Subject: Four-wheeled lunar rover prototype, two a year

Hello,

We run the mobility test group of a company that will drive near the lunar south pole. We need an uncrewed, four-wheeled rover prototype: first for our test hall, then for a lander. We'll build two a year ourselves and aim at 600,000 euros each, for parts and workshop hours.

It carries 30 kg of payload, on M5 holes in a 50 mm grid, with power and Ethernet beside it. With payload it may weigh 550 kg. On the lander it must fit in 2.5 m by 1.7 m, and 1.2 m of height. At work, a camera and a steerable antenna should stand at least 1.6 m up.

It must drive at 0.3 m/s, climb 15 degrees of loose soil, park there, clear a 250 mm rock and turn on the spot. All of this has to work on Earth too, including turns on our concrete floor.

The lander holds it from below by four M12 release bolts, 850 mm apart across and 560 mm along, each with a 60 degree cone. Launch brings 6 g downward and 2 g sideways. The lander's umbilical supplies 28 V, our ground supply 100 V.

The sun stays within 5 degrees of the horizon. We need 300 W from it with the cells at 80 C, and 10 kWh stored for shadow. The rover drives with its outside at -100 C and waits out nights in which its frame falls to -130 C. Batteries and electronics must stay between 0 and 50 C throughout. Dust gets everywhere, and there is no air to cool anything.

During tests, a stop button on a tether must cut the drives. On the Moon, no torn cable under the rover may do so.

Regards,
Mobility test group

## Design

### What the loads come to

I design for 480 kg: 450 kg of rover and 30 kg of payload. On Earth each wheel then carries 480 × 9.81 / 4 = 1,177 N. Earth sets the drives, since lunar weight is a sixth of that.

- **Climbing 15 degrees**, with rolling resistance at 0.15 of the load: 4,709 N × (0.259 + 0.145) × 0.465 m / 4 = 221 N m per wheel on average.
- **Turning on the spot**, friction 0.8: 0.8 × 1,177 × 0.707 × 0.465 = 310 N m. The 0.707 holds because track and wheelbase are nearly equal.
- **Launch**: 480 × 9.81 × 6 / 4 = 7.1 kN at each hold-down.

### How it rolls, turns and faces a low sun

| Question | Option | Result |
|---|---|---|
| Uneven ground | Rigid wheels on a rigid frame | Two diagonal wheels can carry everything, 2.35 kN each |
| | Air-filled tyres | Ordinary rubber is glass at -100 C, and a leak ends the mission |
| | **Flexible band hung on cables** | 82 mm of travel before a metal stop; no suspension arms |
| Steering | Four steered wheels | Four more sealed drives. Even at 1.7 m width, a turned wheel reaches to about 330 mm from the centre line at the nose, where the frame is 480 |
| | **Two sides at different speeds** | No added joints; costs 310 N m in a turn |
| Solar panel | Flat on the deck | Sun at 5 degrees gives sin 5° = 9% of its power |
| | Fixed upright | 1.75 m high, over the 1.2 m limit |
| | **Upright, folding over the deck** | Faces the sun at work, about 1.0 m high when stowed |

The wheels are 930 mm across, 1,280 apart along and 1,290 across. Their axles lie at 465, so the drives fit inside a frame whose belly is at 318.

### A wheel that hangs from its own top

Four stainless hoops, each 0.5 thick, with 1.5 mm of silicone between them, form the band. It bends as the hoops shear past each other. A 4 mm phenyl silicone tread covers it; this silicone stays soft to -115 C.

The hub hangs from the band on 192 steel cables of 1.5 mm. They pull on 96 leaf springs, 1.5 thick, with a cable at each end. Each cable leans one leaf pitch, 3.75 degrees, round the wheel. The rows lean opposite ways, so torque pulls cables taut in both directions. Two stop rings, 744 across, catch the band at full travel.

### Wheel drives

| Need at the wheel | Provided |
|---|---|
| 221 N m climbing | 265 N m rated, size 40 strain wave gear, 100 to 1 |
| 310 N m turning on concrete | 400 N m peak |
| 142 N m parked on 15 degrees | 4 N m brake × 100 = 400 N m |
| 0.3 m/s | 45 deg/s × 0.465 m = 0.37 m/s |

The wheel's middle is 91 mm outside the outer bearing's middle, and the two bearings' middles are 32 apart. With two wheels carrying the rover, the outer bearing sees 2.35 × (91 + 32) / 32 = 9 kN. A turn on concrete is worse: 0.67 kN sideways at the ground, 465 below the axle, makes it (1.18 × 123 + 0.67 × 465) / 32 = 14 kN. A 70 × 100 × 16 bearing has a static rating of about 30 kN, to be confirmed for the stainless version. Two 8 mm dowels on a 66 circle take the peak torque: 6.1 kN each, 121 MPa in shear.

The bearing housing is titanium. An aluminium one would shrink about 0.1 mm more than the 100 mm bearings by -60 C and crush their preload. A 40 W heater keeps the grease warm, and a laminate ring between drive and frame slows the loss. A PTFE lip behind a labyrinth keeps dust out.

### Frame and hold-downs

A welded frame would lose temper at its joints and need its drive seats machined afterwards. A frame milled from solid would strain the cost aim. I choose flat plates, cut, dowelled and screwed together, with the same piece serving both sides or both ends.

Two 50 × 25 cross beams carry the hold-downs, 43 mm inside the side frames. There, 7.1 kN × 43 mm over (50 - 18) × 25² / 6 mm³ gives 92 MPa. Side load adds to this; I estimate about 140 MPa with 2 g sideways, still to be tested. 6061-T6 yields at about 276 MPa.

### Panel and its hinge

Eight strings of 26 cells give 8 × 0.85 A × 62 V = 422 W, and 360 W at 80 C, where they give 53 V. The lowest cells start at 943, above the 930 wheels, out of their shadow. Camera and antenna ride on the panel's top edge, so they need no mast of their own.

The panel weighs about 20 kg, centred about 0.5 m from the hinge: 98 N m when level, against 137 N m rated. One end of the hinge is driven. The other floats 4 mm each way, because the aluminium deck shrinks on the carbon panel by 23e-6 × 150 K × 1,080 = 3.7 mm. Folded, the panel lies on two rests, and a launch lock on each pins it.

### Keeping the bay warm, and letting it breathe

Blankets line a bay that holds both 52 kg packs and the main electronics. Hatch and packs touch the frame only through glass-epoxy and a foam seal. Four heat switches join the hatch to a 0.4 × 1.3 m radiator above 15 C. At 120 W the radiator needs only about -10 C under a black sky. But the upright panel, with its cells at 80 C, hides part of that sky and heats the radiator. How warm it then gets has to be worked out; too warm, and it needs more area or a shield on the panel's back.

At night the frame shrinks round the warm hatch: 23e-6 × 140 K × 492 mm = 1.6 mm at the corner screws. Slots that point at the hatch's middle allow 2 mm. The price is light tightening: 0.5 N m at the hatch, 2 N m at the packs, 0.8 N m at the radiator's spacers.

### Materials and processes for two a year

No mould or die pays at this volume.

| Pieces | Material | Process |
|---|---|---|
| Side and end frames, bulkheads, deck, hatch, shelves | 6061-T6 | cut from plate; holes drilled in jigs |
| Cross beams, deck ledges | 6061-T6 | sawn bar |
| Brackets, rests, ladder frames | 5052-H32, which bends without cracking | cut and bent |
| Wheel discs, hinge arms and brackets | 7075-T6 | milled |
| Hoops | spring steel 301 | rolled, seam welded |
| Leaf springs | spring steel 301 | cut and bent |
| Bearing housing, gear plate | titanium grade 2 | turned |
| Drive shafts | stainless 420 | turned, seats ground |
| Reflectors | aluminium 1050 | spun, polished |
| Blankets | metallised PET | cut |

Gears, motors, brakes, bearings, hinge actuator, packs, cells, carbon skins, sensors and radio are bought.

### Cables and the stop line

Drive cables end at fixed housings, so no slip ring is needed. Three slack loops cross the hinge, each with its own plug on the deck, so the panel can be wired and tested alone. The charge regulator takes 24 to 110 V from the umbilical.

The drives' run line passes through the battery enable plug on the deck. For flight, a bridge in the plug closes it. For tests another plug takes its place, with the tether's button where the bridge would be, so bridge and button can never be in together; it is kept with the rover and not drawn. A loop under the nose for the button would need the bridge beside it, to bear a torn cable, and the button would then cut nothing while the bridge is in.

### Assembly and service

1. Bulkheads, beams and ledges go between the side frames; then belly plate and cups.
2. Drives slide in from outside; shelves, lamps, end frames and deck follow.
3. The packs drop through the 840 × 608 deck opening, and the hatch closes it, with the electronics hanging below.
4. Radiator, panel and wheels come last.

A wheel comes off with six M8 screws. Once the radiator is off, the hatch lifts by two handles, on cable loops long enough to reach the plugs.

### Check against the brief

The model doesn't yet have the heaters, glass-epoxy feet and blankets that the parts outside the bay need before release.

| Target | Verdict |
|---|---|
| 30 kg on M5, 50 mm grid, power and data | Met in layout: 18 holes round a socket; plate at 6 g to be tested |
| 550 kg | Met by budget, 480 kg; weigh the first one |
| 2.5 × 1.7 × 1.2 m stowed | Met: 2.21 × 1.53 × 1.00 m |
| Camera and antenna at 1.6 m | Met: 1.80 and 1.83 m |
| 0.3 m/s | Met: 0.37 m/s |
| Climb and park on 15 degrees | Torque met at rating only while the drives share it evenly, 221 of 265 N m. Shared by load, a rear wheel, which carries about 30% more on the slope, takes some 290: over rated, under peak. That stays open: the drivers must keep the four torques even, or motor and gear must be rated for 290. Parking met; grip to be tested |
| Turn on the spot | Met at peak torque only, so in short turns; how short, the motor's heating has to show. The payload behind adds 8% and the panel on the right 20 × 474 / (480 × 645) = 3%; the payload's middle, 200 left of the rover's, takes off 30 × 200 / (480 × 645) = 2%. So the rear right wheel takes 310 × 1.09 = 338 of 400 N m. At friction 1 it would need 422 and stall. The tread's friction on your floor has to be measured first: above 0.8 × 400 / 338 = 0.95, motor and driver must give more |
| 250 mm rock | Met only while the band sags less than 292 - 250 = 42 mm: belly 318, cups 294, umbilical socket 292, and sag comes off all of these, as does the wheels' sinkage in loose soil. On a bracket under the belly the socket would hang at 242 and miss by 8 mm even without sag, so it sits in the belly plate itself, beside the helium probe. Sag over 42 mm, once measured, calls for stiffer wheels |
| Lander bolts, 6 g and 2 g | Pattern met; strength to be tested |
| 28 and 100 V supply | Met: 24 to 110 V |
| 300 W at 80 C | Met: 360 W, with the rover's right side turned to the sun |
| 10 kWh | Met: 2 × 210 Ah × 28.8 V = 12.1 kWh |
| Driving at -100 C, and dust | To be tested |
| Nights at -130 C | Not shown: what the heaters of bay and drives draw from the packs has to be worked out, and I need the length of your nights for it. The tread is soft only down to -115 C, so the rover must stay parked until it has warmed |
| Batteries and electronics at 0 to 50 C | **Missed outside the bay**: sensor hubs, cameras, lidar, lamps, gimbal, hinge actuator and instruments have no heaters. Before release for the lander, each needs one with a thermostat, glass-epoxy under its feet, and a blanket that leaves bare what must shed its working heat; what they draw from the packs by night has to be worked out. Inside it, to be tested; estimate 45 C at the radio by day, to be reckoned again with the panel's heat on the radiator |
| Tether stop, torn cable | Met by the circuit: the test plug has the button in the bridge's place, and the run line has no cable under the rover; to be tested |
| 600,000 euros | Not costed; served by flat screwed plates, shared pieces, catalogue gears and no moulds or dies. Suppliers' prices and workshop hours have to be added up before release |

design.py (build123d, millimetres) builds the pieces and their assembly, and ends with product, the parts list, where each made piece names the folder of its shop programs. Its other words: bodies: what moves as one, the first standing still; joins: how the copies of a body hold; joints: a tree, each at 0 in the pose drawn; after: joints that move first; stops: copies that meet at the end of a range; couples: gears, screws, belts and cables; rolls: how it runs on the floor; cables: drawn only; order: each copy with the way it comes from, and how far; show: about six seconds of the product at work; along: threaded on before the wire is fixed; yearly: how many are made in a year; spec: the ratings, loads, sizes and flows of such a product; drives: what moves each axis; tools: tool points with their payload; unit: two parts of one bought reducer or screw. Part 1 of 5:

FILE: design.py
"""Four-wheeled lunar rover with cable-spoked wheels and a folding solar panel.

x runs across the vehicle, the front looks toward -y, the panel stands along the right-hand side (-x).
"""
import math
from collections import defaultdict, namedtuple
from functools import partial

from build123d import *


# ---------------------------------------------------------------- vehicle
WHEEL_R = 465
HALF_TRACK, HALF_BASE = 645, 640
WHEEL_PHASE = -5

# ---------------------------------------------------------------- wheel: z is the axle, 0 its middle
TREAD_W = 240
BAND = [0.5, 1.5, 0.5, 1.5, 0.5, 1.5, 0.5, 4]  # four hoops, three shear layers and the tread, from inside out
HOOPS, SHEAR_LAYERS = ["Second hoop", "Third hoop", "Outer hoop"], ["Inner shear layer", "Middle shear layer", "Outer shear layer"]
BAND_R = WHEEL_R - sum(BAND)  # round all the way, without the flat that the load presses into it
LEAVES = 96
LEAF_PITCH = 360 / LEAVES
LEAF_T, LEAF_W, LEAF_BEND_R = 1.5, 12, 6
LEAF_KNEE, LEAF_REACH, LEAF_EYE, LEAF_SLOPE = 11, 79, 72, 7.5  # bend from the middle; tip and eye from the bend; degrees
LEAF_PRELOAD = 2  # degrees that the cables draw each arm back; the drum stops it before it yields
LEAF_HOLE, EYELET_BORE, HOOP_HOLE = 6, 5, 4
ROPE_D, BALL_D, NIPPLE_AF, NIPPLE_L, STUD_D, STUD_L = 1.5, 7, 5.5, 9, 3, 12  # at the leaf, a ball nipple runs on a swaged M3 stud, swivels in an eyelet, and trues the wheel
HEAD_D, HEAD_T, SHANK_D, SHANK_L = 6.5, 1.2, 2.6, 11  # at the band, a head with a collar, on a swaged shank
INNER_ROW, OUTER_ROW = (25, 1), (102, -1)  # where a cable meets the band: along the axle, and leaf pitches round the wheel
DRUM_R, DRUM_T, DRUM_W = 308, 3, 140
DRUM_GAP, BOND = 0.7, 0.1  # the drum slides over the leaves with this room, which epoxy then fills; the bond line under each leaf
LEAF_R = DRUM_R - DRUM_GAP
STOP_R, STOP_T, STOP_WINDOWS, STOP_BAR, STOP_PHASE = 372, 5, 48, 10, 1.3
STOP_WINDOW_R = (315, 362)  # the cables run free at the drives' peak torque under the rover's weight on Earth
RING_R, RING_T, GROOVE_R = 274, 20, 3.2
DISC_R, DISC_T, DISC_RIM_R, DISC_HUB_R, DISC_TOP, SPOKES = 292, 8, 270, 66, 50, 12
BARREL_R, BARREL_SPIGOT, WHEEL_PILOT = 43, 44, 32
HUB_BOLT_R, DOWEL_GRIP, SLIP = 33, 12, 0.1  # a dowel is pressed so deep into one piece, and has so much play in the other
SPINDLE_AF, SPINDLE_TIP, SPINDLE_NUT_Z, SPINDLE_END = 41, 22, 100, 122
SPINDLE_SEAT, BARREL_THREAD = DISC_TOP + 0.5, SPINDLE_TIP - 4  # the hexagon seats on the barrel, clear of the disc

# ---------------------------------------------------------------- wheel drive: z points outward from the side frame's face
DRIVE_PILOT, DRIVE_FLANGE_R, DRIVE_PCD, DRIVE_R, DOWEL_D, DOWEL_HOLE = 140, 95, 170, 69.5, 8, 8.3
ISOLATOR_T, MOUNT_Z = 4, 14  # a laminate ring under the flange keeps the heater's warmth in the drive
FRAME_BORE, COLLAR_L = 146, 4  # the ring's collar centres the pilot, which touches no metal of the frame, however cold that is
GEAR_Z, GEAR_OD, GEAR_W, GEAR_HUB, GEAR_PD, RATIO = -10, 135, 17, 7.4, 101.6, 100  # strain wave set, size 40
CUP_Z, CUP_BOSS = GEAR_Z + 28.6, 8.5
BEARING_D, BEARING_OD, BEARING_W, BEARING_Z = 70, 100, 16, (34, 66)  # 71914, back to back
LOCKNUT_PITCH, SHAFT_BORE_Z = 2, 80
SEAL_D, SEAL_W, NOSE_Z, FLANGE_R, FLANGE_Z = 80, 10, 101, 52, (103, 115)
SEAL_Z = BEARING_Z[1] + BEARING_W + SEAL_W  # the seal lies between the outer bearing and a circlip
CIRCLIP_T, CIRCLIP_W, CIRCLIP_LUG, GROOVE_D, GROOVE_W = 3, 8.4, 9.2, 103.5, 3.15  # DIN 472, 100 x 3
PLATE_Z, STATOR_Z, END_Z, BRAKE_Z, COVER_Z = -50, -60, -100, -114, -206
STATOR_OD, STATOR_ID, STACK, ROTOR_BORE, WINDING = 115, 87, 25, 72, 6.5
ROTOR_BEARING_Z = (PLATE_Z, -108)  # 6004
BRAKE_L, BRAKE_R, ENCODER_PLATE_T = 42.3, 43.5, 4
ENCODER_Z = BRAKE_Z - BRAKE_L - ENCODER_PLATE_T
KEY_W, KEY_L, KEY_SEAT, KEY_Z = 5, 16, 4, (-22, -129)
LEAD_R, HEATER_R = 49, (24, 43)

# ---------------------------------------------------------------- connectors
Shell = namedtuple("Shell", "flange pitch hole barrel lead ring")  # the square flange and its screws, the hole in the wall, the coupling thread, and the plug's ring
SHELLS = {"Box": Shell(28.6, 23, 19.5, 22.2, 2.54, 29.4),  # MIL-DTL-38999 series III, shell 13
          "Drive": Shell(33.3, 27, 26, 30.2, 2.54, 35.7), "Power": Shell(33.3, 27, 26, 30.2, 2.54, 35.7),  # shell 17
          "Battery": Shell(39.7, 31.75, 32.5, 34.9, 2.54, 41.7),  # shell 21
          "Coaxial": Shell(25.4, 18.25, 15.5, 15.9, 1.06, 20)}  # type N
SOCKET_BACK, SOCKET_T, BARREL_L, RING_Z, PLUG_L = 10, 2.5, 21, 7, 44
MICRO_D, MICRO_D_L, SMA_D, SMA_L = (38, 6, 5), 16, 6.35, 18  # the hubs' sockets and the gimbal's, and how far their plugs reach

# ---------------------------------------------------------------- chassis
HALF_W, PLATE, END_Y, END_T = 480, 12, 902, 8
INSIDE = HALF_W - PLATE
FLOOR_Z, BELLY_T, SIDE_TOP, NOSE_Y = 322, 4, 765, 1010
INNER_Y, OUTER_Y, BEAM_Y, BLANKET_T = 540, 765, 280, 0.5
BEAM_W, BEAM_H, LEDGE = 50, 25, 20
INNER_PINS, OUTER_PINS, BEAM_PINS, SMALL_DOWEL_D = (367, 662), (400, 505), (FLOOR_Z + BEAM_H / 2,), 6  # heights of the dowels in the side frames
LEDGE_PIN_Y = 483  # one dowel to a ledge, under the toe of the hinge's drive bracket
BAY_Y, BAY_FLOOR = INNER_Y - PLATE / 2 - 1, FLOOR_Z + BEAM_H  # the warm bay, lined with blankets on all sides
DECK_Z, DECK_T, DECK_Y = 720, 5, 700
DECK_TOP = DECK_Z + DECK_T
HATCH_HALF, HATCHWAY_HALF = (440, 320), (420, 304)  # the electronics hang from the hatch, and the batteries pass the opening under it
HATCH_GAP, SEAL_T, HATCH_WASHER_T, BATTERY_WASHER_T = 6, 8, 2, 3  # hatch and batteries touch the cold frame through glass-epoxy only
HATCH_Z = DECK_TOP + HATCH_GAP
HANDLE_X, HANDLE_SPAN, HANDLE_H, HANDLE_FOOT = 405, 120, 42, 5
HEAT_SWITCH, SWITCH_FLANGE, FOIL_T, DISC_SPRING_H = 40, (60, 4), 0.2, 0.45  # disc springs draw the radiator down on the switches, and let it slide as it grows
PIPE_W, PIPE_T, HATCH_PIPE_L, RADIATOR_PIPE_L = 20, 3, 760, 1240  # heat pipes lead to the switches, and away from them
Slot = namedtuple("Slot", "width inward outward")  # points at the middle of hatch or pack; its two centres lie so far from the screw
HATCH_SLOT, BATTERY_SLOT = Slot(5, 1.5, 0.5), Slot(6.6, 1, 0.5)  # hatch and packs slide as the frame cools, so their screws are tightened to 0.5 and 2 N m only
RADIATOR_SLOT, SWITCH_SLOT = Slot(5.5, 2, 1), Slot(5.5, 0, 1)  # the radiator slides on the switches by night, and by day on its spacers, whose screws are tightened to 0.8 N m only
SHELF_Z, LAMP_Z, SHELF_T, STEP_X, SHELF_BACK = 580, 614, 6, -165, 753
POST_X, POST_Y, POST_T, POST_END, POST_WAIST, POST_CUFF, POST_BELT = (-125, 85), 856, 8, 84, 30, 16, 12
COVER_W, COVER_T, COVER_SPAN, CLAMP_LIFT = 28, 2, (8, 98), 7.5
LAMP_X, MIRROR_T, BOWL_R, BOWL_DEEP, BOWL_FLANGE, DOME_R, DOME_HIGH, DOME_FLANGE = -296, 1.5, 108, 63, 128, 76, 92, 94
LAMP_LEAD, LAMP_WAY, DECK_WAY = 12, 42, (-250, -590)
SMALL_GROMMET, LARGE_GROMMET, HARNESS_GROMMET = (6.2, 8), (11, 14), (50, 56)  # bore and hole
CAMERA_X, CAMERA_Y, RISER_H = (-80, -8), -855, 38
LIDAR_AT, DUST_AT, PROBE_AT, ENABLE_AT, ENABLE_H = (205, -838), (-325, -745), (320, -842), (215, -680), 44
PAYLOAD_WAY = (75, -795)
SHEET_T, HOOD_T, LADDER_T, REST_T = 3, 4, 5, 6  # bent pieces; the inside radius is one thickness, and one and a half from 5 mm on
HOOD_X, HOOD_TOP, HOOD_KNEE, HOOD_JUT, SILL_LUGS = (135, 466), 708, 636, 36, (-100, 85)  # above its knee the hood leans out at 45 degrees
UMBILICAL_WAY = (198, -866)  # beside the helium probe, so that the socket can sit in the belly plate, clear of rocks
CUP_X, CUP_BOLTS, BATTERY_X, INSULATOR_T = 425, 18, 220, 10  # the hold-down cups stand close to the side frames, whose launch load they take
RELEASE_BOLT, KEYED_INSERT, INSERT_SUNK = (12, 1.75, 17), (18, 1.5, 22), 0.3  # thread, pitch and length of the lander's bolts, and of the blind inserts that take them
REST_X, REST_Y, REST_FLANGE, REST_FOOT = 400, 562, 65, 48
RADIATOR_X, RADIATOR_Y, SPACER_H = (-30, 370), 650, 20
HARNESS_Z, HARNESS_X = 665, (-330, -110, 0, 110, 330)  # cable ways in the inner bulkheads
BOX, BOX_WALL, BOX_FLOOR, BOSS_H, LID_T, BOARD_T = (336, 476, 60), 8, 4, 6, 2, 1.6  # avionics
DRIVER_SIZE, POWER_SIZE, COMPUTER_SIZE, BOARD_MARGIN = (80, 100), (280, 130), (80, 100), 5
DRIVER_AT, COMPUTER_AT = [(104, -130), (104, 130), (-104, -130), (-104, 130), (0, 130)], (0, -130)
DRIVER_FEED, DRIVER_BUS, DRIVER_FEEDBACK, DRIVER_BRAKE = [(-12, -43), (0, -43)], (14, -43), (-35, -6), (35, -21)  # the terminals (plus, minus) and sockets of a driver board
DRIVER_MOTOR_Y, PHASE_PITCH = 38, 20
WHEEL_FEED, WHEEL_BUS, BATTERY_FEED, BATTERY_BUS = [(96, 49), (110, 46)], (120, 57), [(131, 6), (131, -12)], (134, -32)  # those of the power board that repeat on each side
CHARGE_FEED = [(131, 26), (131, 41)]
OUTLETS, OUTLET_PITCH, OUTLET_Y = ["payload computer", "payload plate", "lock", "unlock", "rear lamp", "front hub", "mast hub", "radio"], 14.5, 49  # those that the flight computer switches
SOCKETS = {"hinge": (72, 55), "hinge bus": (-72, 57), "computer": (6, -52), "computer bus": (-12, -55), "heater": (48, -52), "control": (-50, -55), "read-back": (-74, -55), "flight bridge": (64, -55),
           **{name: ((k - (len(OUTLETS) - 1) / 2) * OUTLET_PITCH, OUTLET_Y) for k, name in enumerate(OUTLETS)}}
PORT_Z = 38  # every cable leaves the box by a plug

# ---------------------------------------------------------------- panel: x along the vehicle, y up, z out of its back
PANEL_X, PANEL_HALF, PANEL_LOW, PANEL_TOP, SKIN_T, CORE_T = -474, 860, 812, 1750, 0.5, 19
HINGE_W, HINGE_Z, HINGE_Y, FOLD = 100, 882, 540, 90
HINGE_X = PANEL_X + HINGE_W
ARM_T, ARM_BASE, ARM_LENGTH, CLEVIS_W, PIN_D, BRACKET_T = 16, 50, 250, 48, 12, 16
FORK_W = ARM_T + 10  # the front arm floats 4 each way, as panel and deck grow apart
ACTUATOR_FLANGE, ACTUATOR_PCD, ACTUATOR_PILOT, OUTPUT_D, OUTPUT_PCD, ACTUATOR_L = (147, 11), 132, 115, 97, 72, 135  # strain wave unit, size 32
TAIL_L, TAIL_FACE, BUFFER, POST_W = 130, 12, (40, ARM_T, 4), 28  # upright, the drive arm's tail meets a pad on a post of the bracket, so that the stop's load passes no insert
BRACKET_X, BRACKET_R, BRACKET_FOOT, BRACKET_TOE = (-466, -270), 80, 16, 462  # the foot spans bulkhead and ledge
LOCK_Y, LOCK_H, LOCK_CASE, LOCK_PIN_D, LOCK_STROKE, LOCK_LUG = 632, 1734, (49, 30, 30), 8, 20, (24, 12, 8)  # launch locks; the lug's width, thickness and foot
OUTPUT_L = BRACKET_T + 4
BRACKET_Y = HINGE_Y + ARM_T / 2 + OUTPUT_L
LADDER_Y, LADDER_W, LADDER_TAB, LADDER_RAIL = 930, 98, 62, 18
LOW_LADDER, HIGH_LADDER = (380, [985]), (282, [1319, 1604])  # height, and the middle of each
FEET, RAIL_T, RAIL_Z = (-580, -70, 440), 4, (797, 825)
RAIL_LUGS, LUG_Z, RAIL_SLOT = (-770, 770), 829, 9.5  # at its ends; slots let it grow on the carbon
PAD_T, PAD_W, REST_PAD_T = 12, 18, 20
REST_TOP = HINGE_Z + HINGE_W - 0.75 * REST_PAD_T  # the folded panel squeezes its two pads by a quarter
STRAP, STRAP_W, STRAP_LIFT, STRAP_T = [(-478, 1160), (-478, 1596), (-122, 1692)], 26, 13, 2
STRAP_HUMPS, HUMP, TIE_SLOT, TIE_SLOTS = (1265, 1485), (16, 7), (12, 3), (1300, 1445)  # the humps let it grow on the carbon; pairs of slots take cable ties
MAST_TOP, MAST_HALF, MAST_REACH = 1760, 175, 105
CELL, CELL_PITCH, CELL_ROWS, FIELDS, FIELD_GAP = (95, 57), (98, 60), 13, (4, 8, 4), 40
CELL_T, STRING_Z = 0.6, 1332  # the lowest cells stand above the wheels, out of their shadow
TAB_X, TAB_PITCH, TOP_TAB, FOOT_TAB, TOP_FED = -30, 16, 402, 492, 3  # two columns make a string; the first three end at the top, the rest at the foot
GIMBAL_AXIS, ANTENNA_X, ANTENNA_D, ANTENNA_L, ANTENNA_ARM_T = 70, 115, 108, 70, 6
WIRE_W = 5  # the harness lies this far off the panel's back

# ---------------------------------------------------------------- frames
UP = (Align.CENTER, Align.CENTER, Align.MIN)
DOWN = (Align.CENTER, Align.CENTER, Align.MAX)
HERE, OVER, HALF_TURN = Location(), Rot(0, 180, 0), Rot(0, 0, 180)
X, Y, Z = Vector(1, 0, 0), Vector(0, 1, 0), Vector(0, 0, 1)
BOTH = (1, -1)


def facing(point, way):
    """A place at point whose z looks along way."""
    return Plane(point, z_dir=way).location


def across(y):
    """The frame of a plate that stands across the vehicle, from y toward the front."""
    return Pos(0, y, 0) * Plane.XZ.location


def along(x):
    """The frame of a plate that stands along the vehicle, from x toward the left."""
    return Pos(x, 0, 0) * Plane.YZ.location


def circle_of(radius, count, z, start=0, turn=HERE):
    return [Rot(0, 0, start + 360 * k / count) * Pos(radius, 0, z) * turn for k in range(count)]


def polar(radius, degrees):
    return radius * math.cos(math.radians(degrees)), radius * math.sin(math.radians(degrees))


WHEELS = {"front left": (1, -1), "rear left": (1, 1), "front right": (-1, -1), "rear right": (-1, 1)}
DRIVES = {name: Plane((s * HALF_W, t * HALF_BASE, WHEEL_R), x_dir=(0, s, 0), z_dir=(s, 0, 0)).location for name, (s, t) in WHEELS.items()}
HUB = Pos(0, 0, HALF_TRACK - HALF_W)
SIDES = [along(INSIDE), HALF_TURN * along(INSIDE)]
ENDS = [across(-END_Y), across(END_Y + END_T)]
INNER_BULKHEADS, OUTER_BULKHEADS = ([across(-s * y + PLATE / 2) for s in BOTH] for y in (INNER_Y, OUTER_Y))
BEAMS = [Pos(0, -s * BEAM_Y, FLOOR_Z) for s in BOTH]
LEDGES = [turn * Pos(INSIDE - LEDGE / 2, 0, DECK_Z - LEDGE / 2) for turn in (HERE, HALF_TURN)]
BELLY, DECK = Pos(0, 0, FLOOR_Z - BELLY_T), Pos(0, 0, DECK_Z)
SHELF, PAYLOAD_PLATE = Pos(0, 0, SHELF_Z), Pos(0, 0, SHELF_Z + SHELF_T) * Rot(180, 0, 0)
LAMP_PLATES = [Pos(0, 0, LAMP_Z), Pos(0, 0, LAMP_Z + SHELF_T) * Rot(180, 0, 0)]
LAMPS = [Pos(LAMP_X, 0, LAMP_Z) * turn * Pos(0, 0.5 - END_Y, 0) for turn in (HERE, HALF_TURN)]
POSTS = [Pos(x, -s * POST_Y, (FLOOR_Z + SHELF_Z) / 2) for s in BOTH for x in POST_X]
POST_WEBS = [across(POST_T / 2), Rot(0, 0, 90) * OVER * across(POST_T / 2)]
POST_EDGE = Vector(0, (POST_WAIST - POST_END) / 2, (SHELF_Z - FLOOR_Z) / 2 - POST_CUFF - POST_BELT)
POST_COVER = Plane((0, -POST_WAIST / 2, POST_BELT), x_dir=X, z_dir=X.cross(POST_EDGE)).location  # on the upper front edge of a post
POST_CLAMP = Plane((0, -POST_WAIST / 2, 0), x_dir=X, z_dir=-Y).location
HOOD_SLOPE = Pos(0, -END_Y - END_T, HOOD_KNEE) * Rot(135, 0, 0)
CUPS = [Pos(s * CUP_X, t * BEAM_Y, FLOOR_Z - BELLY_T) for s in BOTH for t in BOTH]
BATTERIES = [Pos(s * BATTERY_X, 0, FLOOR_Z + BEAM_H + INSULATOR_T) for s in BOTH]
RESTS = [Pos(REST_X, s * REST_Y, DECK_TOP) for s in BOTH]
RADIATOR = Pos(0, 0, DECK_TOP + SPACER_H)
HATCH = Pos(0, 0, HATCH_Z)
HANDLES = [HATCH * Pos(s * HANDLE_X, 0, DECK_T) for s in BOTH]
HEAT_SWITCHES = [HATCH * Pos(x, s * 110, DECK_T) for x in (60, 330) for s in BOTH]
HATCH_PIPES = [HATCH * Pos(-10, s * 145, DECK_T) for s in BOTH]
RADIATOR_PIPES = [RADIATOR * Pos(x, 0, -PIPE_T) * Rot(0, 0, 90) for x in (100, 290)]
SWITCH_H = SPACER_H - HATCH_GAP - DECK_T - FOIL_T
ENABLE = Pos(*ENABLE_AT, DECK_TOP)
PAYLOAD_SOCKET = PAYLOAD_PLATE * Pos(*PAYLOAD_WAY, 0)
AVIONICS = HATCH * OVER
UNDER_DECK = {"Payload computer": Pos(330, 0) * AVIONICS, "Charge regulator": Pos(-340, 170) * AVIONICS, "Radio": Pos(-340, -170) * AVIONICS * HALF_TURN}
Port = namedtuple("Port", "kind place")
DECK_PORTS = {name: Port(kind, Pos(x, 670, DECK_TOP)) for name, kind, x in (("array", "Power", -245), ("antenna", "Coaxial", -195), ("mast hub", "Box", -150))}  # the panel's three cables plug in here
UNDER_DECK_SIZE = {"Payload computer": (160, 260, 70), "Charge regulator": (140, 180, 60), "Radio": (140, 180, 45)}
UNIT_SOCKETS = {"Payload computer": {"computer": ("Box", 35)}, "Radio": {"radio": ("Box", 50), "antenna": ("Coaxial", -22)},
                "Charge regulator": {"bus": ("Power", -45), "umbilical": ("Power", 0), "array": ("Power", 45)}}
OWN_PORTS = {unit: {name: Port(kind, facing((x, -size[1] / 2, size[2] / 2 - 2), -Y)) for name, (kind, x) in UNIT_SOCKETS[unit].items()} for unit, size in UNDER_DECK_SIZE.items()}
UNIT_PORTS = {name: Port(kind, UNDER_DECK[unit] * place) for unit, ports in OWN_PORTS.items() for name, (kind, place) in ports.items()}
DRIVERS = [Pos(x, y, BOX_FLOOR + BOSS_H) * (HERE if y > 0 else HALF_TURN) for x, y in DRIVER_AT]
END_PORTS = [*[(name, "Drive", -s * HARNESS_X[3], t) for name, (s, t) in WHEELS.items()],  # the box hangs upside down: its +x is the rover's right
             ("hinge", "Drive", 0, 1), ("front hub", "Box", 0, -1), ("enable", "Box", -55, -1), ("mast hub", "Box", 55, 1), ("rear lamp", "Box", -55, 1)]
SIDE_PORTS = [("right battery bus", "Box", 1, -90), ("radio", "Box", 1, -40), ("regulator", "Power", 1, 10), ("right battery", "Battery", 1, 170),
              ("payload computer", "Box", -1, -90), ("left battery bus", "Box", -1, -40), ("payload plate", "Box", -1, 10), ("locks", "Box", -1, 60), ("left battery", "Battery", -1, 170)]
PORTS = {**{name: Port(kind, facing((x, t * BOX[1] / 2, PORT_Z), t * Y)) for name, kind, x, t in END_PORTS},
         **{name: Port(kind, facing((s * BOX[0] / 2, y, PORT_Z), s * X)) for name, kind, s, y in SIDE_PORTS}}
DRIVE_PORT = Port("Drive", Pos(0, 0, COVER_Z) * OVER)
BOX_HEATER = Plane((BOX[0] / 2 - BOX_WALL, -150, PORT_Z - 6), x_dir=Y, z_dir=-X).location
CLEVIS, DRIVE_BRACKET = across(-HINGE_Y + CLEVIS_W / 2), across(BRACKET_Y)
ACTUATOR = facing((HINGE_X, BRACKET_Y, HINGE_Z), Y)
ACTUATOR_PORT = Port("Drive", Pos(0, 0, ACTUATOR_L))
BUFFER_SEAT = Plane((HINGE_X + TAIL_FACE + BUFFER[2], HINGE_Y, HINGE_Z - TAIL_L + BUFFER[0] / 2), x_dir=Z, z_dir=-X).location
LOCKS = {name: Pos(REST_X + REST_FLANGE - LOCK_CASE[0], s * LOCK_Y, REST_TOP - REST_T) for name, s in (("rear lock", 1), ("front lock", -1))}
LOCK_LUGS = [Pos(s * LOCK_Y, LOCK_H, 0) for s in BOTH]
PANEL = along(PANEL_X)
ARMS = [Pos(-s * HINGE_Y, HINGE_Z, 0) for s in BOTH]
LOW_LADDERS, HIGH_LADDERS = ([Pos(0, z, 0) * turn * Pos(-LADDER_Y, 0, 0) for turn in (HERE, HALF_TURN) for z in kind[1]] for kind in (LOW_LADDER, HIGH_LADDER))
ON_LADDER = Plane.YZ.location * Pos(0, 0, -LADDER_T)  # the guard, outside a ladder's flange
PLATFORM = Pos(0, MAST_TOP, 0) * Rot(-90, 0, 0)
MAST_UNITS = {"camera": PLATFORM * Pos(-135, -70, 0) * Rot(0, 0, -90), "gimbal": PLATFORM * Pos(5, -68, 0)}
ANTENNA = Pos(ANTENNA_X, 0, GIMBAL_AXIS) * Rot(90, 0, 0)  # on the gimbal; it looks along its z
SUN_SENSORS = [Pos(-95, -660, DECK_TOP), HIGH_LADDERS[2] * facing((0, 0, LADDER_W / 2), -X)]
JUNCTIONS = [Pos(-8, 1708, SHEET_T), Pos(640, 1105, 0)]
FRONT_JUNCTION = Pos(-250, -650, DECK_Z) * OVER * HALF_TURN
GIMBAL_PORT = facing((-19, -29, 7), -Y)
COLUMNS = [(k - (sum(FIELDS) - 1) / 2) * CELL_PITCH[0] + FIELD_GAP * ((k >= sum(FIELDS[:2])) - (k < FIELDS[0])) for k in range(sum(FIELDS))]
STRINGS = [Pos(x + CELL_PITCH[0] / 2, STRING_Z, -2 * SKIN_T - CORE_T) * OVER * (HERE if k < TOP_FED else HALF_TURN) for k, x in enumerate(COLUMNS[::2])]
FEED_THROUGHS = [Pos(0, 0, 2 * SKIN_T + CORE_T) * string * Pos(TAB_X + s * TAB_PITCH / 2, TOP_TAB if k < TOP_FED else FOOT_TAB) * OVER for k, string in enumerate(STRINGS) for s in BOTH]

# ---------------------------------------------------------------- what lies on the panel's back: (along the vehicle, height, degrees)
BUNDLES = {  # diameter and course; a bundle that ends in the open is spliced on a terminal post there
    "top": (7, [(-775, 1642), (-725, 1618), (-665, 1615), (-618, 1592), (-603, 1535), (-588, 1492)]),
    "top loop": (7, [(-532, 1438), (-490, 1432), (-448, 1446), (-417, 1488), (-410, 1552), (-403, 1625), (-372, 1678), (-320, 1697), (-232, 1692), (-150, 1657), (-75, 1648), (0, 1648), (150, 1655),
                     (235, 1657), (325, 1675), (410, 1665), (490, 1668), (560, 1667), (628, 1674), (700, 1700), (762, 1688), (805, 1650), (835, 1605)]),
    "top branch": (5, [(-812, 1566), (-768, 1585), (-725, 1606), (-690, 1608)]),
    "upper": (6, [(-185, 1640), (-132, 1610), (-65, 1597), (10, 1618), (80, 1624), (150, 1625), (230, 1627), (320, 1646), (405, 1623), (475, 1622), (560, 1632), (636, 1622), (690, 1580)]),
    "middle": (7, [(-742, 1370, -X), (-774, 1402, Y), (-742, 1434, X), (-705, 1434), (-665, 1428), (-595, 1425), (-510, 1410), (-445, 1410), (-390, 1422), (-300, 1435), (-200, 1432), (-110, 1442), (-25, 1438),
                   (58, 1448), (112, 1492), (168, 1532), (212, 1520), (224, 1478)]),
    "wave": (7, [(-442, 1386), (-418, 1345), (-370, 1322), (-270, 1312), (-172, 1313), (-97, 1275), (-40, 1228), (40, 1220), (115, 1268), (168, 1332), (228, 1356), (280, 1335), (322, 1298),
                 (382, 1252), (452, 1207), (535, 1193), (590, 1165), (600, 1137, -Y)]),
    "over wave": (6, [(-228, 1372), (-135, 1382), (-60, 1386), (50, 1400), (150, 1392), (240, 1374), (325, 1316), (402, 1256), (500, 1232), (575, 1212), (612, 1172), (615, 1137, -Y)]),
    "lower": (7, [(-806, 1088), (-742, 1064), (-690, 1065), (-635, 1100), (-592, 1150), (-550, 1190), (-490, 1218), (-425, 1228), (-340, 1248), (-265, 1254), (-195, 1258), (-122, 1246), (-60, 1208), (0, 1186),
                  (76, 1176), (122, 1128), (168, 1050), (240, 1005), (325, 988), (400, 985), (462, 1020), (486, 1105), (520, 1152), (566, 1166), (588, 1137, -Y)]),
    "hinge branch": (5, [(-592, 1150), (-590, 1118), (-580, 1088)]),
    "drop": (6, [(-442, 1208), (-410, 1172), (-402, 1125), (-408, 1060), (-402, 988), (-368, 948), (-330, 938), (-290, 952)]),
    "bottom": (7, [(-409, 912), (-350, 910), (-295, 930), (-250, 934), (-207, 938), (-170, 966), (-130, 985), (-70, 986), (15, 989), (100, 996), (175, 981), (235, 962), (320, 951), (400, 950), (455, 975), (478, 1050)]),
    "over bottom": (6, [(-238, 1066), (-213, 1026), (-170, 1016), (-122, 1035), (-55, 1056), (20, 1057), (98, 1074), (165, 1040), (232, 1014)]),
    "front": (6, [(-728, 1302), (-768, 1296), (-789, 1268), (-777, 1241, Vector(0.77, -0.64))]),
    "front tail": (6, [(-738, 1208), (-705, 1212), (-668, 1223), (-610, 1222), (-550, 1238), (-492, 1250)]),
    "rear": (6, [(378, 1390), (387, 1318), (440, 1272), (510, 1262), (575, 1256), (625, 1215), (632, 1137, -Y)]),
    "rear edge": (5, [(655, 1405), (720, 1413), (770, 1400), (842, 1380)]),
}
TRUNKS = [(8, "white", [(70, 1700, X), (95, 1675, -Y), (99, 1632), (130, 1588), (190, 1562), (380, 1560), (550, 1545), (620, 1500), (630, 1400), (640, 1260), (648, 1137, -Y)]),
          (8, "white", [(70, 1716, X), (108, 1678, -Y), (111, 1638), (139, 1600), (195, 1574), (380, 1572), (556, 1556), (634, 1506), (642, 1400), (652, 1260), (660, 1137, -Y)])]
COAX = [(-98, 1650, -Y), (-70, 1604), (0, 1570), (150, 1584), (300, 1586), (460, 1574), (560, 1534), (598, 1470), (604, 1300)]
TRUNK_TIES, TIE_SIZE = [(257, 1573, 0), (435, 1567, 0), (620, 1450, 90), (627, 1300, 90)], (6, 60)
STRING_LEADS = [[(-700, 1670), (-672, 1622)], [(-470, 1728, X), (-410, 1728, X), (-376, 1686)], [(-250, 1706), (-232, 1697)], [(-132, 900), (-132, 979)],  # from each string's two pins into a bundle
                [(110, 846, X), (165, 846, X), (195, 900), (230, 958)], [(280, 900), (315, 946)], [(492, 900), (458, 970)], [(690, 950), (660, 1073, Y)]]
THERMISTORS = {(-76, 1122): (-64, 1204), (22, 1124): (8, 1180), (-70, 1530): (-66, 1592), (23, 1525): (50, 1452), (21, 1575): (12, 1613)}  # each with the point where its leads meet a bundle
TRUNK_W = 17
BANK_PITCH, LONG_BANK, SHORT_BANK = 16, (6, 120), (5, 46)  # strings, and their length
LONG_BANKS = [(-630, 1325, 90), (508, 1325, 90), (-289, 1545, 0), (-305, 1082, 0), (292, 1467, 0), (285, 1187, 0)]
SHORT_BANKS = [(-190, 1525, 0), (-209, 1125, 0), (191, 1430, 0), (188, 1224, 0), (75, 1320, 90), (786, 1320, 90)]
LONG_PAD, SHORT_PAD, SQUARE_PAD = 150, 80, 22
REST_PADS = [(-485, 1711, 0), (485, 1711, 0)]
SQUARE_PADS = [(-190, 1716, 0), (134, 1452, 0), (45, 1257, 0), (390, 1201, 0)]
LONG_PADS = [(272, 1715, 0), (-715, 1540, 0), (-712, 1152, 0), (-622, 985, 90), (-742, 948, 0), (-734, 880, 0), (-440, 1075, 90), (-322, 1362, 0),
             (-27, 1098, 0), (-244, 898, 0), (-262, 848, 0), (88, 927, 0), (83, 865, 0), (778, 1535, 90), (-540, 1618, 52)]
SHORT_PADS = [(-732, 1472, 0), (-832, 1290, 90), (-624, 1255, 0), (-332, 1286, 0), (-120, 1412, 0), (-82, 1507, 0), (83, 958, 0), (668, 1525, 90), (513, 1400, 0), (216, 1088, -40)]
CONNECTORS = [(-560, 1465, -44), (-758, 1225, -40), (-435, 914, -5)]
CONNECTOR_L, CONNECTOR_W = 52, 34
JUNCTION_SIZE, JUNCTION_H, CLIP_PEG, FEED_PEG, BARB = (124, 64), 35, 4, 5, 0.4
JUNCTION_PORT = Plane((JUNCTION_SIZE[0] / 2, 0, 15), x_dir=Y, z_dir=X).location

# ---------------------------------------------------------------- hook tape for the outer blankets: across, height, degrees
LONG_TAPE, MEDIUM_TAPE, SHORT_TAPE, SMALL_TAPE = 150, 80, 60, 18
LONG_TAPES, MEDIUM_TAPES = [(-2, 602, 0), (-315, 530, 0), (297, 531, 0)], [(115, 334, 0)]
SHORT_TAPES = [(-412, 550, 90), (-474, 392, 90), (-474, 550, 90), (-343.5, 390, 90), (-219.5, 390, 90), (0, 552, 90), (207.5, 400, 90)]
HOOD_TAPES, HOOD_SLOPE_TAPES = [(192, 688, 0), (398, 688, 0)], [(170, 28, 0), (380, 28, 0)]
GUARD_TAPES = [(90, 50, 90), (90, 155, 90), (0, 56, 90), (-90, 155, 90), (-90, 100, 90), (0, 259, 0), (75, 233, -38), (-75, 233, 38)]
LOW_LADDER_TAPES, HIGH_LADDER_TAPES = ([(s * z, LADDER_W - LADDER_RAIL / 2, 0) for s in BOTH] for z in (150, 45))
RAIL_TAPE, NOSE_TAPE_Z = (-741, 811, 0), 747

# ---------------------------------------------------------------- screws: each place is the seat of a head, its z toward the driver
Screws = namedtuple("Screws", "size length places")
PITCH = {3: 0.5, 4: 0.7, 5: 0.8, 6: 1, 8: 1.25, 10: 1.5, 16: 2, 20: 2.5}
CLEARANCE = {3: 3.4, 4: 4.5, 5: 5.5, 6: 6.6, 8: 9, 10: 11}
HEAD = {3: (5.5, 2.5), 4: (7, 3), 5: (8.5, 4), 6: (10, 5), 8: (13, 6), 10: (16, 8)}  # ISO 4762: head and key


def down(points, z):
    """Screws driven from above."""
    return [Pos(x, y, z) for x, y in points]


def up(points, z):
    """Screws driven from below."""
    return [Pos(x, y, z) * OVER for x, y in points]


def grid(xs, ys):
    return [(x, y) for x in xs for y in ys]


def pm(*values):
    return [s * v for v in values for s in BOTH]


def on(frames, screws):
    """The same screws on each of the frames."""
    return screws._replace(places=[frame * place for frame in frames for place in screws.places])


def spots_of(places):
    return [(place.position.X, place.position.Y) for place in places]


def side_pins(y, heights):
    """The dowels in both ends of a member that stands across the vehicle at y, each with its z outward."""
    return [side * Pos(s * y, z, -DOWEL_GRIP) for side, s in zip(SIDES, BOTH) for z in heights]


def socket_screws(*ports):
    """Four to a flange."""
    return Screws(3, 8, [place * seat for kind, place in ports for seat in down(grid(pm(SHELLS[kind].pitch / 2), pm(SHELLS[kind].pitch / 2)), SOCKET_T)])


def board_holes(size, at=(0, 0)):
    return [(at[0] + x, at[1] + y) for x, y in grid(pm(size[0] / 2 - BOARD_MARGIN), pm(size[1] / 2 - BOARD_MARGIN))]


RIM_SCREWS = Screws(5, 20, circle_of(283, SPOKES, RING_T / 2 + DISC_T, 7.5))
DRUM_SCREWS = Screws(4, 12, circle_of(DRUM_R + DRUM_T, LEAVES // 2, 0, 0, Rot(0, 90, 0)))  # each clamps the two leaves beside it
WHEEL_BOLTS = Screws(8, 120, circle_of(HUB_BOLT_R, 6, DISC_TOP))
HUB_PINS = circle_of(HUB_BOLT_R, 2, DISC_TOP - DISC_T - DOWEL_GRIP, 90)  # key the outer disc to the barrel
INNER_DISC = Rot(0, 0, 60) * Rot(180, 0, 0)
DRIVE_PINS = [INNER_DISC * place for place in HUB_PINS]  # key barrel and inner disc to the output shaft
MOUNT_SCREWS = Screws(6, 25, circle_of(DRIVE_PCD / 2, 12, MOUNT_Z, 15))
CUP_SCREWS = Screws(10, 25, circle_of(25, 6, CUP_Z - CUP_BOSS - 4, 0, OVER))
SPLINE_SCREWS = Screws(6, 45, circle_of(60, 12, -39, 0, OVER))
CASE_SCREWS = Screws(5, 80, circle_of(63, 6, -119, 15, OVER))
BRAKE_SCREWS = Screws(4, 55, circle_of(36, 3, ENCODER_Z, 90, OVER))
READER_SCREWS = Screws(3, 10, up(grid(pm(14), [-33]), ENCODER_Z - 6.8))
SHAFT_SCREW = Screws(5, 12, [Pos(0, 0, GEAR_Z + 1.5)])
DOWEL = Pos(0, DRIVE_PCD / 2, MOUNT_Z - 20)

INNER_SCREWS = Screws(6, 25, down(grid(pm(INNER_Y), (345, 390, 560, 630, 695)), PLATE))
OUTER_SCREWS = Screws(6, 25, down(grid(pm(OUTER_Y), (350, 450, 555)), PLATE))
BEAM_SCREWS = Screws(6, 25, down(grid(pm(BEAM_Y - 13, BEAM_Y + 13), [FLOOR_Z + BEAM_H / 2]), PLATE))
LEDGE_SCREWS = Screws(6, 25, down(grid([0, *pm(240, 452, 516)], [DECK_Z - LEDGE / 2]), PLATE))
LEDGE_PINS = down([(-LEDGE_PIN_Y, DECK_Z - LEDGE / 2)], -DOWEL_GRIP)
END_SCREWS = Screws(6, 20, [facing((x, s * (END_Y + END_T), z), s * Y) for s in BOTH for x, z in grid(pm(HALF_W - PLATE / 2), (350, 480, 605))])
BELLY_SCREWS = Screws(6, 16, up(grid(pm(HALF_W - PLATE / 2), pm(140, 420, 640, 840)) + grid(pm(240), pm(INNER_Y, OUTER_Y)), FLOOR_Z - BELLY_T))
HOLD_DOWN_SCREWS = Screws(6, 25, up(grid(pm(CUP_BOLTS), pm(CUP_BOLTS)), -6))
BATTERY_SCREWS = Screws(6, 35, down(grid(pm(100), pm(BEAM_Y)), 8 + BATTERY_WASHER_T))
BULKHEAD_TOP = grid((-440, -260, -55, 55, 220, 380), pm(INNER_Y))
DECK_SCREWS = Screws(6, 16, down(grid(pm(INSIDE - LEDGE / 2), pm(120, 360)) + [(x, y) for x, y in BULKHEAD_TOP if y < 0 or x > BRACKET_X[1]], DECK_TOP))
HATCH_SCREWS = Screws(4, 20, down(grid(pm(HATCH_HALF[0] - 10), (0, *pm(200))) + grid((0, *pm(190, 380)), pm(HATCH_HALF[1] - 8)), HATCH_Z + DECK_T + HATCH_WASHER_T))
HANDLE_SCREWS = Screws(5, 10, down(grid([0], pm(HANDLE_SPAN / 2 + 14)), HANDLE_FOOT))
SHELF_SCREWS = Screws(6, 16, down(grid((-120, 120, 400), pm(OUTER_Y)), SHELF_Z + SHELF_T))
LAMP_PLATE_SCREWS = Screws(6, 16, down(grid((-430, -200), pm(OUTER_Y)), LAMP_Z + SHELF_T))
POST_HOLES = [polar(24, 90 * k) for k in range(4)]
POST_TOP_SCREWS = Screws(4, 16, down(POST_HOLES, (SHELF_Z - FLOOR_Z) / 2 + SHELF_T))
POST_FOOT_SCREWS = Screws(4, 16, up(POST_HOLES, (FLOOR_Z - SHELF_Z) / 2 - BELLY_T))
POST_COVER_SCREWS = Screws(4, 10, down(grid([0], (22, 84)), COVER_T))
BOWL_SCREWS = Screws(4, 8, up([polar(BOWL_FLANGE - 8, a) for a in (20, 70, 110, 160)], -MIRROR_T))
DOME_SCREWS = Screws(4, 8, down([polar(DOME_FLANGE - 7, a) for a in (30, 90, 150)], SHELF_T + MIRROR_T))
LED_SCREWS = Screws(3, 20, down(grid(pm(13), [22]), SHELF_T + 8))
CAMERAS = [Pos(x, CAMERA_Y, SHELF_Z + SHELF_T + RISER_H) for x in CAMERA_X]
CAMERA_SCREWS = Screws(4, 50, up(grid([0], pm(20)), -RISER_H - SHELF_T))
LIDAR, DUST_SENSOR, PROBE = Pos(*LIDAR_AT, SHELF_Z + SHELF_T), Pos(*DUST_AT, LAMP_Z + SHELF_T), Pos(*PROBE_AT, FLOOR_Z)
LIDAR_SCREWS = Screws(4, 12, up(grid(pm(30), pm(30)), -SHELF_T))
DUST_SCREWS = Screws(4, 12, up(grid(pm(20), [10]), -SHELF_T))
PROBE_SCREWS = Screws(4, 12, up(grid((0, 60), pm(35)), -BELLY_T))
HOOD_SCREWS = Screws(4, 10, [facing((x, -END_Y - END_T - HOOD_T, 604), -Y) for x in (148, 176, 446)])
UMBILICAL = Pos(*UMBILICAL_WAY, FLOOR_Z - BELLY_T)
REST_SCREWS = Screws(5, 12, down(grid([33], pm(40, 100)), REST_T))
RADIATOR_SCREWS = Screws(5, 30, down(grid((0, 340), pm(350, 620)), DECK_TOP + SPACER_H + SHEET_T))
SWITCH_HOLES = grid(pm(12), pm(25))
SWITCH_SCREWS = Screws(4, 8, down(SWITCH_HOLES, SWITCH_H + FOIL_T + SHEET_T + DISC_SPRING_H))
RIM_HOLES = grid(pm(BOX[0] / 2 - BOX_WALL / 2), pm(125, 215)) + grid(pm(82), pm(BOX[1] / 2 - BOX_WALL / 2))
BOX_SCREWS = Screws(4, 16, up(RIM_HOLES, -DECK_T))
LID_SCREWS = Screws(4, 10, down(RIM_HOLES, BOX[2] + LID_T))
POWER_HOLES = board_holes(POWER_SIZE) + grid(pm(30, 90), pm(POWER_SIZE[1] / 2 - BOARD_MARGIN)) + grid((0, *pm(118)), [-4])
BOARD_HOLES = [p for at in DRIVER_AT for p in board_holes(DRIVER_SIZE, at)] + POWER_HOLES + board_holes(COMPUTER_SIZE, COMPUTER_AT)
BOARD_SCREWS = Screws(3, 10, down(BOARD_HOLES, BOX_FLOOR + BOSS_H + BOARD_T))
UNIT_SCREWS = Screws(4, 12, up(grid(pm(55), pm(75)), -DECK_T))
CLEVIS_SCREWS = Screws(6, 20, up(grid((-362, -292), [-HINGE_Y + y for y in pm(14)]), DECK_Z))
CLEVIS_PINS = up(grid((-369, -285), [-HINGE_Y]), DECK_TOP + DOWEL_GRIP)  # dowels in the deck line the hinge's two ends up
BRACKET_PINS = up(grid((BRACKET_X[0] + 12, BRACKET_X[1] - 12), [BRACKET_Y - BRACKET_T / 2]), DECK_TOP + DOWEL_GRIP)
BRACKET_SCREWS = Screws(6, 35, down(grid((-440, -400, -308, -284), [INNER_Y]) + grid([LEDGE / 2 - INSIDE], [LEDGE_PIN_Y + y for y in pm(11)]), DECK_TOP + BRACKET_FOOT))
ACTUATOR_SCREWS = Screws(5, 25, circle_of(ACTUATOR_PCD / 2, 12, ACTUATOR_FLANGE[1], 15))
OUTPUT_SCREWS = Screws(5, 25, circle_of(OUTPUT_PCD / 2, 12, -OUTPUT_L - ARM_T, 15, OVER))
OUTPUT_PINS = [ACTUATOR * place for place in circle_of(OUTPUT_PCD / 2, 2, 8 - OUTPUT_L, 0, OVER)]  # locate and key the drive arm
LOCK_SCREWS = Screws(4, 12, down(grid((20, 41), [0]), REST_T))
SUN_SCREWS = Screws(4, 12, up(grid(pm(15), [0]), -DECK_T))  # deck and ladder are equally thick
DECK_UNIT_SCREWS = on([SUN_SENSORS[0], ENABLE], SUN_SCREWS)

ARM_SCREWS = Screws(5, 25, down(grid(pm(17), (45, 135, 230)), 10))
LOW_LADDER_SCREWS, HIGH_LADDER_SCREWS = (Screws(5, 16, down(grid([100], pm(kind[0] / 2 - 38)), LADDER_T)) for kind in (LOW_LADDER, HIGH_LADDER))
GUARD_SCREWS = Screws(4, 10, up(grid(pm(100), (28, 70)), 0))
FOOT_RIBS = [Pos(y, 846, RAIL_T) for y in FEET]
FOOT_SCREWS = Screws(5, 20, down(grid(pm(17), [-8]), 4))
RAIL_SCREWS = Screws(5, 16, down(grid(RAIL_LUGS, [LUG_Z]), RAIL_T))
STRAP_POSTS = [(STRAP[0][0], z) for z in (1175, 1372, STRAP[1][1] - 8)] + [tuple(Vector(STRAP[1]) * (1 - k) + Vector(STRAP[2]) * k)[:2] for k in (0.12, 0.95)]
STRAP_SCREWS = Screws(5, 30, down(STRAP_POSTS, STRAP_LIFT + STRAP_T))
MAST_SCREWS = Screws(5, 16, down(grid(pm(88), [1686]) + grid(pm(140), [1736]), SHEET_T))
JUNCTION_SCREWS = Screws(5, 50, down(grid(pm(52), [0]), JUNCTION_H))
FRONT_JUNCTION_SCREWS = JUNCTION_SCREWS._replace(length=40)
MAST_UNIT_SCREWS = Screws(4, 10, up(grid([0], pm(20)), -SHEET_T))
ANTENNA_SCREWS = Screws(4, 12, up(grid(pm(15), [0]), -ANTENNA_L / 2 - ANTENNA_ARM_T))
LOCK_LUG_SCREWS = Screws(5, 20, down(grid(pm(22), [0]), LOCK_LUG[2]))
PANEL_SCREWS = [on(ARMS, ARM_SCREWS), on(LOW_LADDERS, LOW_LADDER_SCREWS), on(HIGH_LADDERS, HIGH_LADDER_SCREWS), on(FOOT_RIBS, FOOT_SCREWS), RAIL_SCREWS, STRAP_SCREWS, MAST_SCREWS, on(JUNCTIONS, JUNCTION_SCREWS),
                on(LOCK_LUGS, LOCK_LUG_SCREWS)]
INSERTS = [point for screws in PANEL_SCREWS for point in spots_of(screws.places)]
INSERT_D = 16

# ---------------------------------------------------------------- sketches and holes
def outline(*corners, radius=0):
    """A face through corners (x, y) or (x, y, own radius)."""
    with BuildSketch(mode=Mode.PRIVATE) as face:
        points = [c[:2] for c in corners]
        turning = sum(a[0] * b[1] - a[1] * b[0] for a, b in zip(points, points[1:] + points[:1]))
        Polygon(*(points if turning > 0 else points[::-1]), align=None)
        for c in corners:
            if r := c[2] if len(c) > 2 else radius:
                fillet(face.vertices().sort_by_distance((*c[:2], 0))[0], r)
    return face.sketch


def window(x0, x1, y0, y1, radius=6):
    return outline((x0, y0), (x1, y0), (x1, y1), (x0, y1), radius=radius)


def mirrored(*corners):
    return [(-c[0], *c[1:]) for c in reversed(corners)]


def profile(*corners):
    """Half the section of a round piece, through corners (r, z) or (r, z, chamfer)."""
    points = []
    for before, corner, after in zip(corners[-1:] + corners[:-1], corners, corners[1:] + corners[:1]):
        here = Vector(corner[:2])
        points += [tuple(here + (Vector(c[:2]) - here).normalized() * corner[2])[:2] for c in (before, after)] if len(corner) > 2 else [corner]
    return Plane.XZ * outline(*points)


def folded(points, thickness, radius):
    """The section of a bent sheet whose one face runs through points; the metal lies to their left."""
    ways = [(Vector(b) - Vector(a)).normalized() for a, b in zip(points, points[1:])]
    near, far = [], []
    for point, a, b in zip(points, ways[:1] + ways, ways + ways[-1:]):
        turn, shift = a.cross(b).Z, Z.cross(a + b) * (thickness / (1 + a.dot(b)))
        bend = (0, 0) if abs(turn) < 1e-9 else (radius + thickness, radius) if turn > 0 else (radius, radius + thickness)
        near.append((*point, bend[0]))
        far.append((point[0] + shift.X, point[1] + shift.Y, bend[1]))
    return outline(*near, *reversed(far))


def seen_from(frame, screws):
    return [frame.inverse() * place for place in screws.places]


def drill(screws, frame=HERE):
    """Clearance holes, in the piece that stands in frame."""
    with Locations(*seen_from(frame, screws)):
        Cylinder(CLEARANCE[screws.size] / 2, screws.length + 2, align=DOWN, mode=Mode.SUBTRACT)


def tap(screws, frame=HERE, through=False):
    """Threads two pitches past the screws' tips, and the tap drill three more."""
    pitch = PITCH[screws.size]
    with Locations(*seen_from(frame, screws)):
        Cylinder(screws.size / 2, screws.length + (10 if through else 2 * pitch), align=DOWN, mode=Mode.SUBTRACT)
        if not through:
            Cylinder(round(screws.size - pitch, 1) / 2, screws.length + 5 * pitch, align=DOWN, mode=Mode.SUBTRACT)


def sink(places, diameter, depth, frame=HERE):
    """Holes for dowels, each from a dowel's end along its z, in the piece that stands in frame."""
    with Locations(*[frame.inverse() * place for place in places]):
        Cylinder(diameter / 2, depth, align=UP, mode=Mode.SUBTRACT)


def bore(points, diameter):
    """Holes along z, right through."""
    with Locations(*[(x, y, 0) for x, y in points]):
        Cylinder(diameter / 2, 1000, mode=Mode.SUBTRACT)


def radial_slots(screws, slot):
    """Slots along z, right through, each on the line from the origin to its screw: the piece grows on them and stays centred."""
    with BuildSketch(mode=Mode.PRIVATE) as slots:
        with Locations(*[Rot(0, 0, math.degrees(math.atan2(y, x))) * Pos(math.hypot(x, y) + (slot.outward - slot.inward) / 2, 0) for x, y in spots_of(screws.places)]):
            SlotCenterToCenter(slot.inward + slot.outward, slot.width)
    extrude(slots.sketch, 500, both=True, mode=Mode.SUBTRACT)


def tube(inner, outer, low, high, mode=Mode.ADD):
    revolve(profile((inner, low), (outer, low), (outer, high), (inner, high)), axis=Axis.Z, mode=mode)


# ================================================================ wheel
def band_holes():
    """Where the cables pierce the band, each with its z outward."""
    return [place for z, lean in (INNER_ROW, OUTER_ROW) for s in BOTH for place in circle_of(BAND_R, LEAVES // 2, s * z, (0.5 + (lean > 0)) * LEAF_PITCH, Rot(0, 90, 0))]


def band_layer(number):
    radius = BAND_R + sum(BAND[:number])
    with BuildPart() as layer:
        tube(radius, radius + BAND[number], -TREAD_W / 2, TREAD_W / 2)
    return layer.part


def make_anchor_hoop():
    with BuildPart() as hoop:  # the cables' heads bear on it
        add(band_layer(0))
        with Locations(*band_holes()):
            Cylinder(HOOP_HOLE / 2, 6, mode=Mode.SUBTRACT)
    return hoop.part


def make_inner_shear_layer():
    with BuildPart() as layer:  # cast round the cables' heads
        add(band_layer(1))
        with Locations(*band_holes()):
            Cylinder(HEAD_D / 2, BAND[0] + HEAD_T, align=UP, mode=Mode.SUBTRACT)
    return layer.part


def make_second_hoop():
    return band_layer(2)


def make_middle_shear_layer():
    return band_layer(3)


def make_third_hoop():
    return band_layer(4)


def make_outer_shear_layer():
    return band_layer(5)


def make_outer_hoop():
    return band_layer(6)


def make_tread():
    """Of phenyl silicone like the layers under it, which stays soft down to -115 C; the same silicone bonds it, and its seam."""
    return band_layer(7)


def on_leaf(length, below=0):
    """The point that lies length from the leaf's bend and below its outer face: radius, and along the axle."""
    (a, b), (c, d) = polar(length, LEAF_SLOPE), polar(below, LEAF_SLOPE)
    return LEAF_R - b - c, LEAF_KNEE + a - d


def make_leaf_spring():
    (tip_r, tip_z), (eye_r, eye_z) = on_leaf(LEAF_REACH), on_leaf(LEAF_EYE)
    with BuildPart() as leaf:
        extrude(Plane.XZ * folded([(tip_r, -tip_z), (LEAF_R, -LEAF_KNEE), (LEAF_R, LEAF_KNEE), (tip_r, tip_z)], LEAF_T, LEAF_BEND_R), LEAF_W / 2, both=True)
        with Locations(*[Pos(eye_r, 0, s * eye_z) * Rot(0, 90 - s * LEAF_SLOPE, 0) for s in BOTH]):
            Cylinder(LEAF_HOLE / 2, 4 * LEAF_T, mode=Mode.SUBTRACT)
    return leaf.part


def make_spoke_cable(row, hand):
    """It lies as in the wheel, on a leaf at 0 degrees. The two faces mirror each other, so that torque doesn't screw the band sideways."""
    (radius, z), (eye_r, eye_z) = on_leaf(LEAF_EYE, LEAF_T + math.sqrt(BALL_D**2 - EYELET_BORE**2) / 2 - 0.2), on_leaf(LEAF_EYE)
    seat = Rot(0, 0, hand * row[1] * LEAF_PITCH) * Pos(BAND_R + BAND[0], 0, row[0]) * Rot(0, 90, 0)
    ball, head = Vector(radius, 0, z), (seat * Pos(0, 0, HEAD_T / 2)).position
    nipple = facing(ball, ball - head)
    with BuildPart() as cable:
        with Locations(nipple):
            Cone(BALL_D / 4, BALL_D / 2, 3, align=DOWN)  # the ball's seat
            Cylinder(STUD_D / 2, STUD_L, align=UP)
        with Locations(Pos(eye_r, 0, eye_z) * Rot(0, 90 - LEAF_SLOPE, 0)):  # the eyelet that the ball swivels in
            Cylinder(LEAF_HOLE / 2, LEAF_T, align=DOWN)
            Cylinder(EYELET_BORE / 2, LEAF_T - 0.5, align=DOWN, mode=Mode.SUBTRACT)
        with Locations(nipple):
            Cylinder(ROPE_D / 2, (head - ball).length, align=DOWN)
        with BuildSketch(Plane(nipple)):  # nipple and lock nut
            RegularPolygon(NIPPLE_AF / 2, 6, major_radius=False)
        extrude(amount=NIPPLE_L)
        with Locations(facing(head, ball - head)):
            Cylinder(SHANK_D / 2, SHANK_L, align=UP)
        with Locations(seat):
            Cylinder(HEAD_D / 2, HEAD_T, align=UP)
            Cylinder(HOOP_HOLE / 2, BAND[0], align=DOWN)
    return cable.part


def make_spring_ring():
    floor = LEAF_R - LEAF_T - BOND
    with BuildPart() as ring:
        with BuildSketch():
            Circle(LEAF_R)
            Circle(RING_R, mode=Mode.SUBTRACT)
            with PolarLocations(floor + 2 * GROOVE_R, LEAVES, LEAF_PITCH / 2):  # each leaf is bedded in epoxy in a groove of its own
                RectangleRounded(4 * GROOVE_R, LEAF_W + 2 * GROOVE_R, GROOVE_R, mode=Mode.SUBTRACT)
        extrude(amount=RING_T / 2, both=True)
        tap(on([HERE, Rot(180, 0, 0)], RIM_SCREWS), through=True)
        tap(DRUM_SCREWS)
    return ring.part


def make_rim_drum():
    with BuildPart() as drum:
        revolve(profile((DRUM_R, -DRUM_W / 2), (DRUM_R + DRUM_T, -DRUM_W / 2), (DRUM_R + DRUM_T, DRUM_W / 2), (DRUM_R, DRUM_W / 2, 1)), axis=Axis.Z)  # with a lead-in for the leaves
        drill(DRUM_SCREWS)
    return drum.part


def make_drum_shim():
    """Injected between leaves and drum once that is centred; the drum's screws are tightened when it has cured"""
    with BuildPart() as shim:
        with BuildSketch():
            Circle(DRUM_R)
            RegularPolygon(LEAF_R, LEAVES, major_radius=False, mode=Mode.SUBTRACT)
        extrude(amount=RING_T / 2, both=True)
        drill(DRUM_SCREWS)
    return shim.part


def make_stop_ring():
    half = math.tan(math.pi / STOP_WINDOWS)
    low, high = [(r, r * half - STOP_BAR / 2) for r in STOP_WINDOW_R]
    with BuildPart() as ring:
        with BuildSketch():
            Circle(STOP_R)
            Circle(DRUM_R + DRUM_T + 0.15, mode=Mode.SUBTRACT)
            with PolarLocations(0, STOP_WINDOWS, STOP_PHASE):
                add(outline(low, high, (high[0], -high[1]), (low[0], -low[1]), radius=6), mode=Mode.SUBTRACT)
        extrude(amount=STOP_T)
    return ring.part


def disc_section():
    """The disc's two faces from hub to rim, (r, z)."""
    outer = [(BARREL_SPIGOT / 2, DISC_TOP), (DISC_HUB_R, DISC_TOP), (DISC_RIM_R, RING_T / 2 + DISC_T), (DISC_R, RING_T / 2 + DISC_T)]
    return outer, [(r, z - DISC_T) for r, z in outer]


def disc_windows():
    """One window of the inner row and one of the outer row, which lies half a pitch further round."""
    slope = math.tan(math.pi / SPOKES)
    side = lambda r, spoke: r * slope - spoke / 2 / math.cos(math.pi / SPOKES)
    inner = outline((64, side(64, 20), 5.5), (140, side(140, 19), 14), (158, 0, 26), (140, -side(140, 19), 14), (64, -side(64, 20), 5.5))
    outer = outline((177, 0, 60), (176, side(176, 23), 9), (256, side(256, 14), 9), (269, 0, 200), (256, -side(256, 14), 9), (176, -side(176, 23), 9))
    return inner, outer


def make_wheel_disc():
    outer_face, inner_face = disc_section()
    inner, outer = disc_windows()
    with BuildPart() as disc:
        revolve(profile(*outer_face, *reversed(inner_face)), axis=Axis.Z)
        with BuildSketch():
            with PolarLocations(0, SPOKES):
                add(inner)
            with PolarLocations(0, SPOKES, 180 / SPOKES):
                add(outer)
        extrude(amount=DISC_TOP, mode=Mode.SUBTRACT)
        drill(RIM_SCREWS)
        drill(WHEEL_BOLTS)
        bore(spots_of(HUB_PINS), DOWEL_D + SLIP)
    return disc.part


def make_hub_barrel():
    seat, end, spigot = DISC_TOP - DISC_T, DISC_TOP - 0.5, BARREL_SPIGOT / 2 - 0.02
    with BuildPart() as barrel:
        revolve(profile((WHEEL_PILOT / 2, -end, 0.5), (spigot, -end, 0.5), (spigot, -seat), (BARREL_R, -seat, 0.5), (BARREL_R, seat, 0.5), (spigot, seat), (spigot, SPINDLE_SEAT, 0.5),
                        (10, SPINDLE_SEAT), (10, BARREL_THREAD), (WHEEL_PILOT / 2, BARREL_THREAD - 4)), axis=Axis.Z)  # M20 for the spindle
        drill(WHEEL_BOLTS)
        sink(HUB_PINS + DRIVE_PINS, DOWEL_D, DOWEL_GRIP)
    return barrel.part
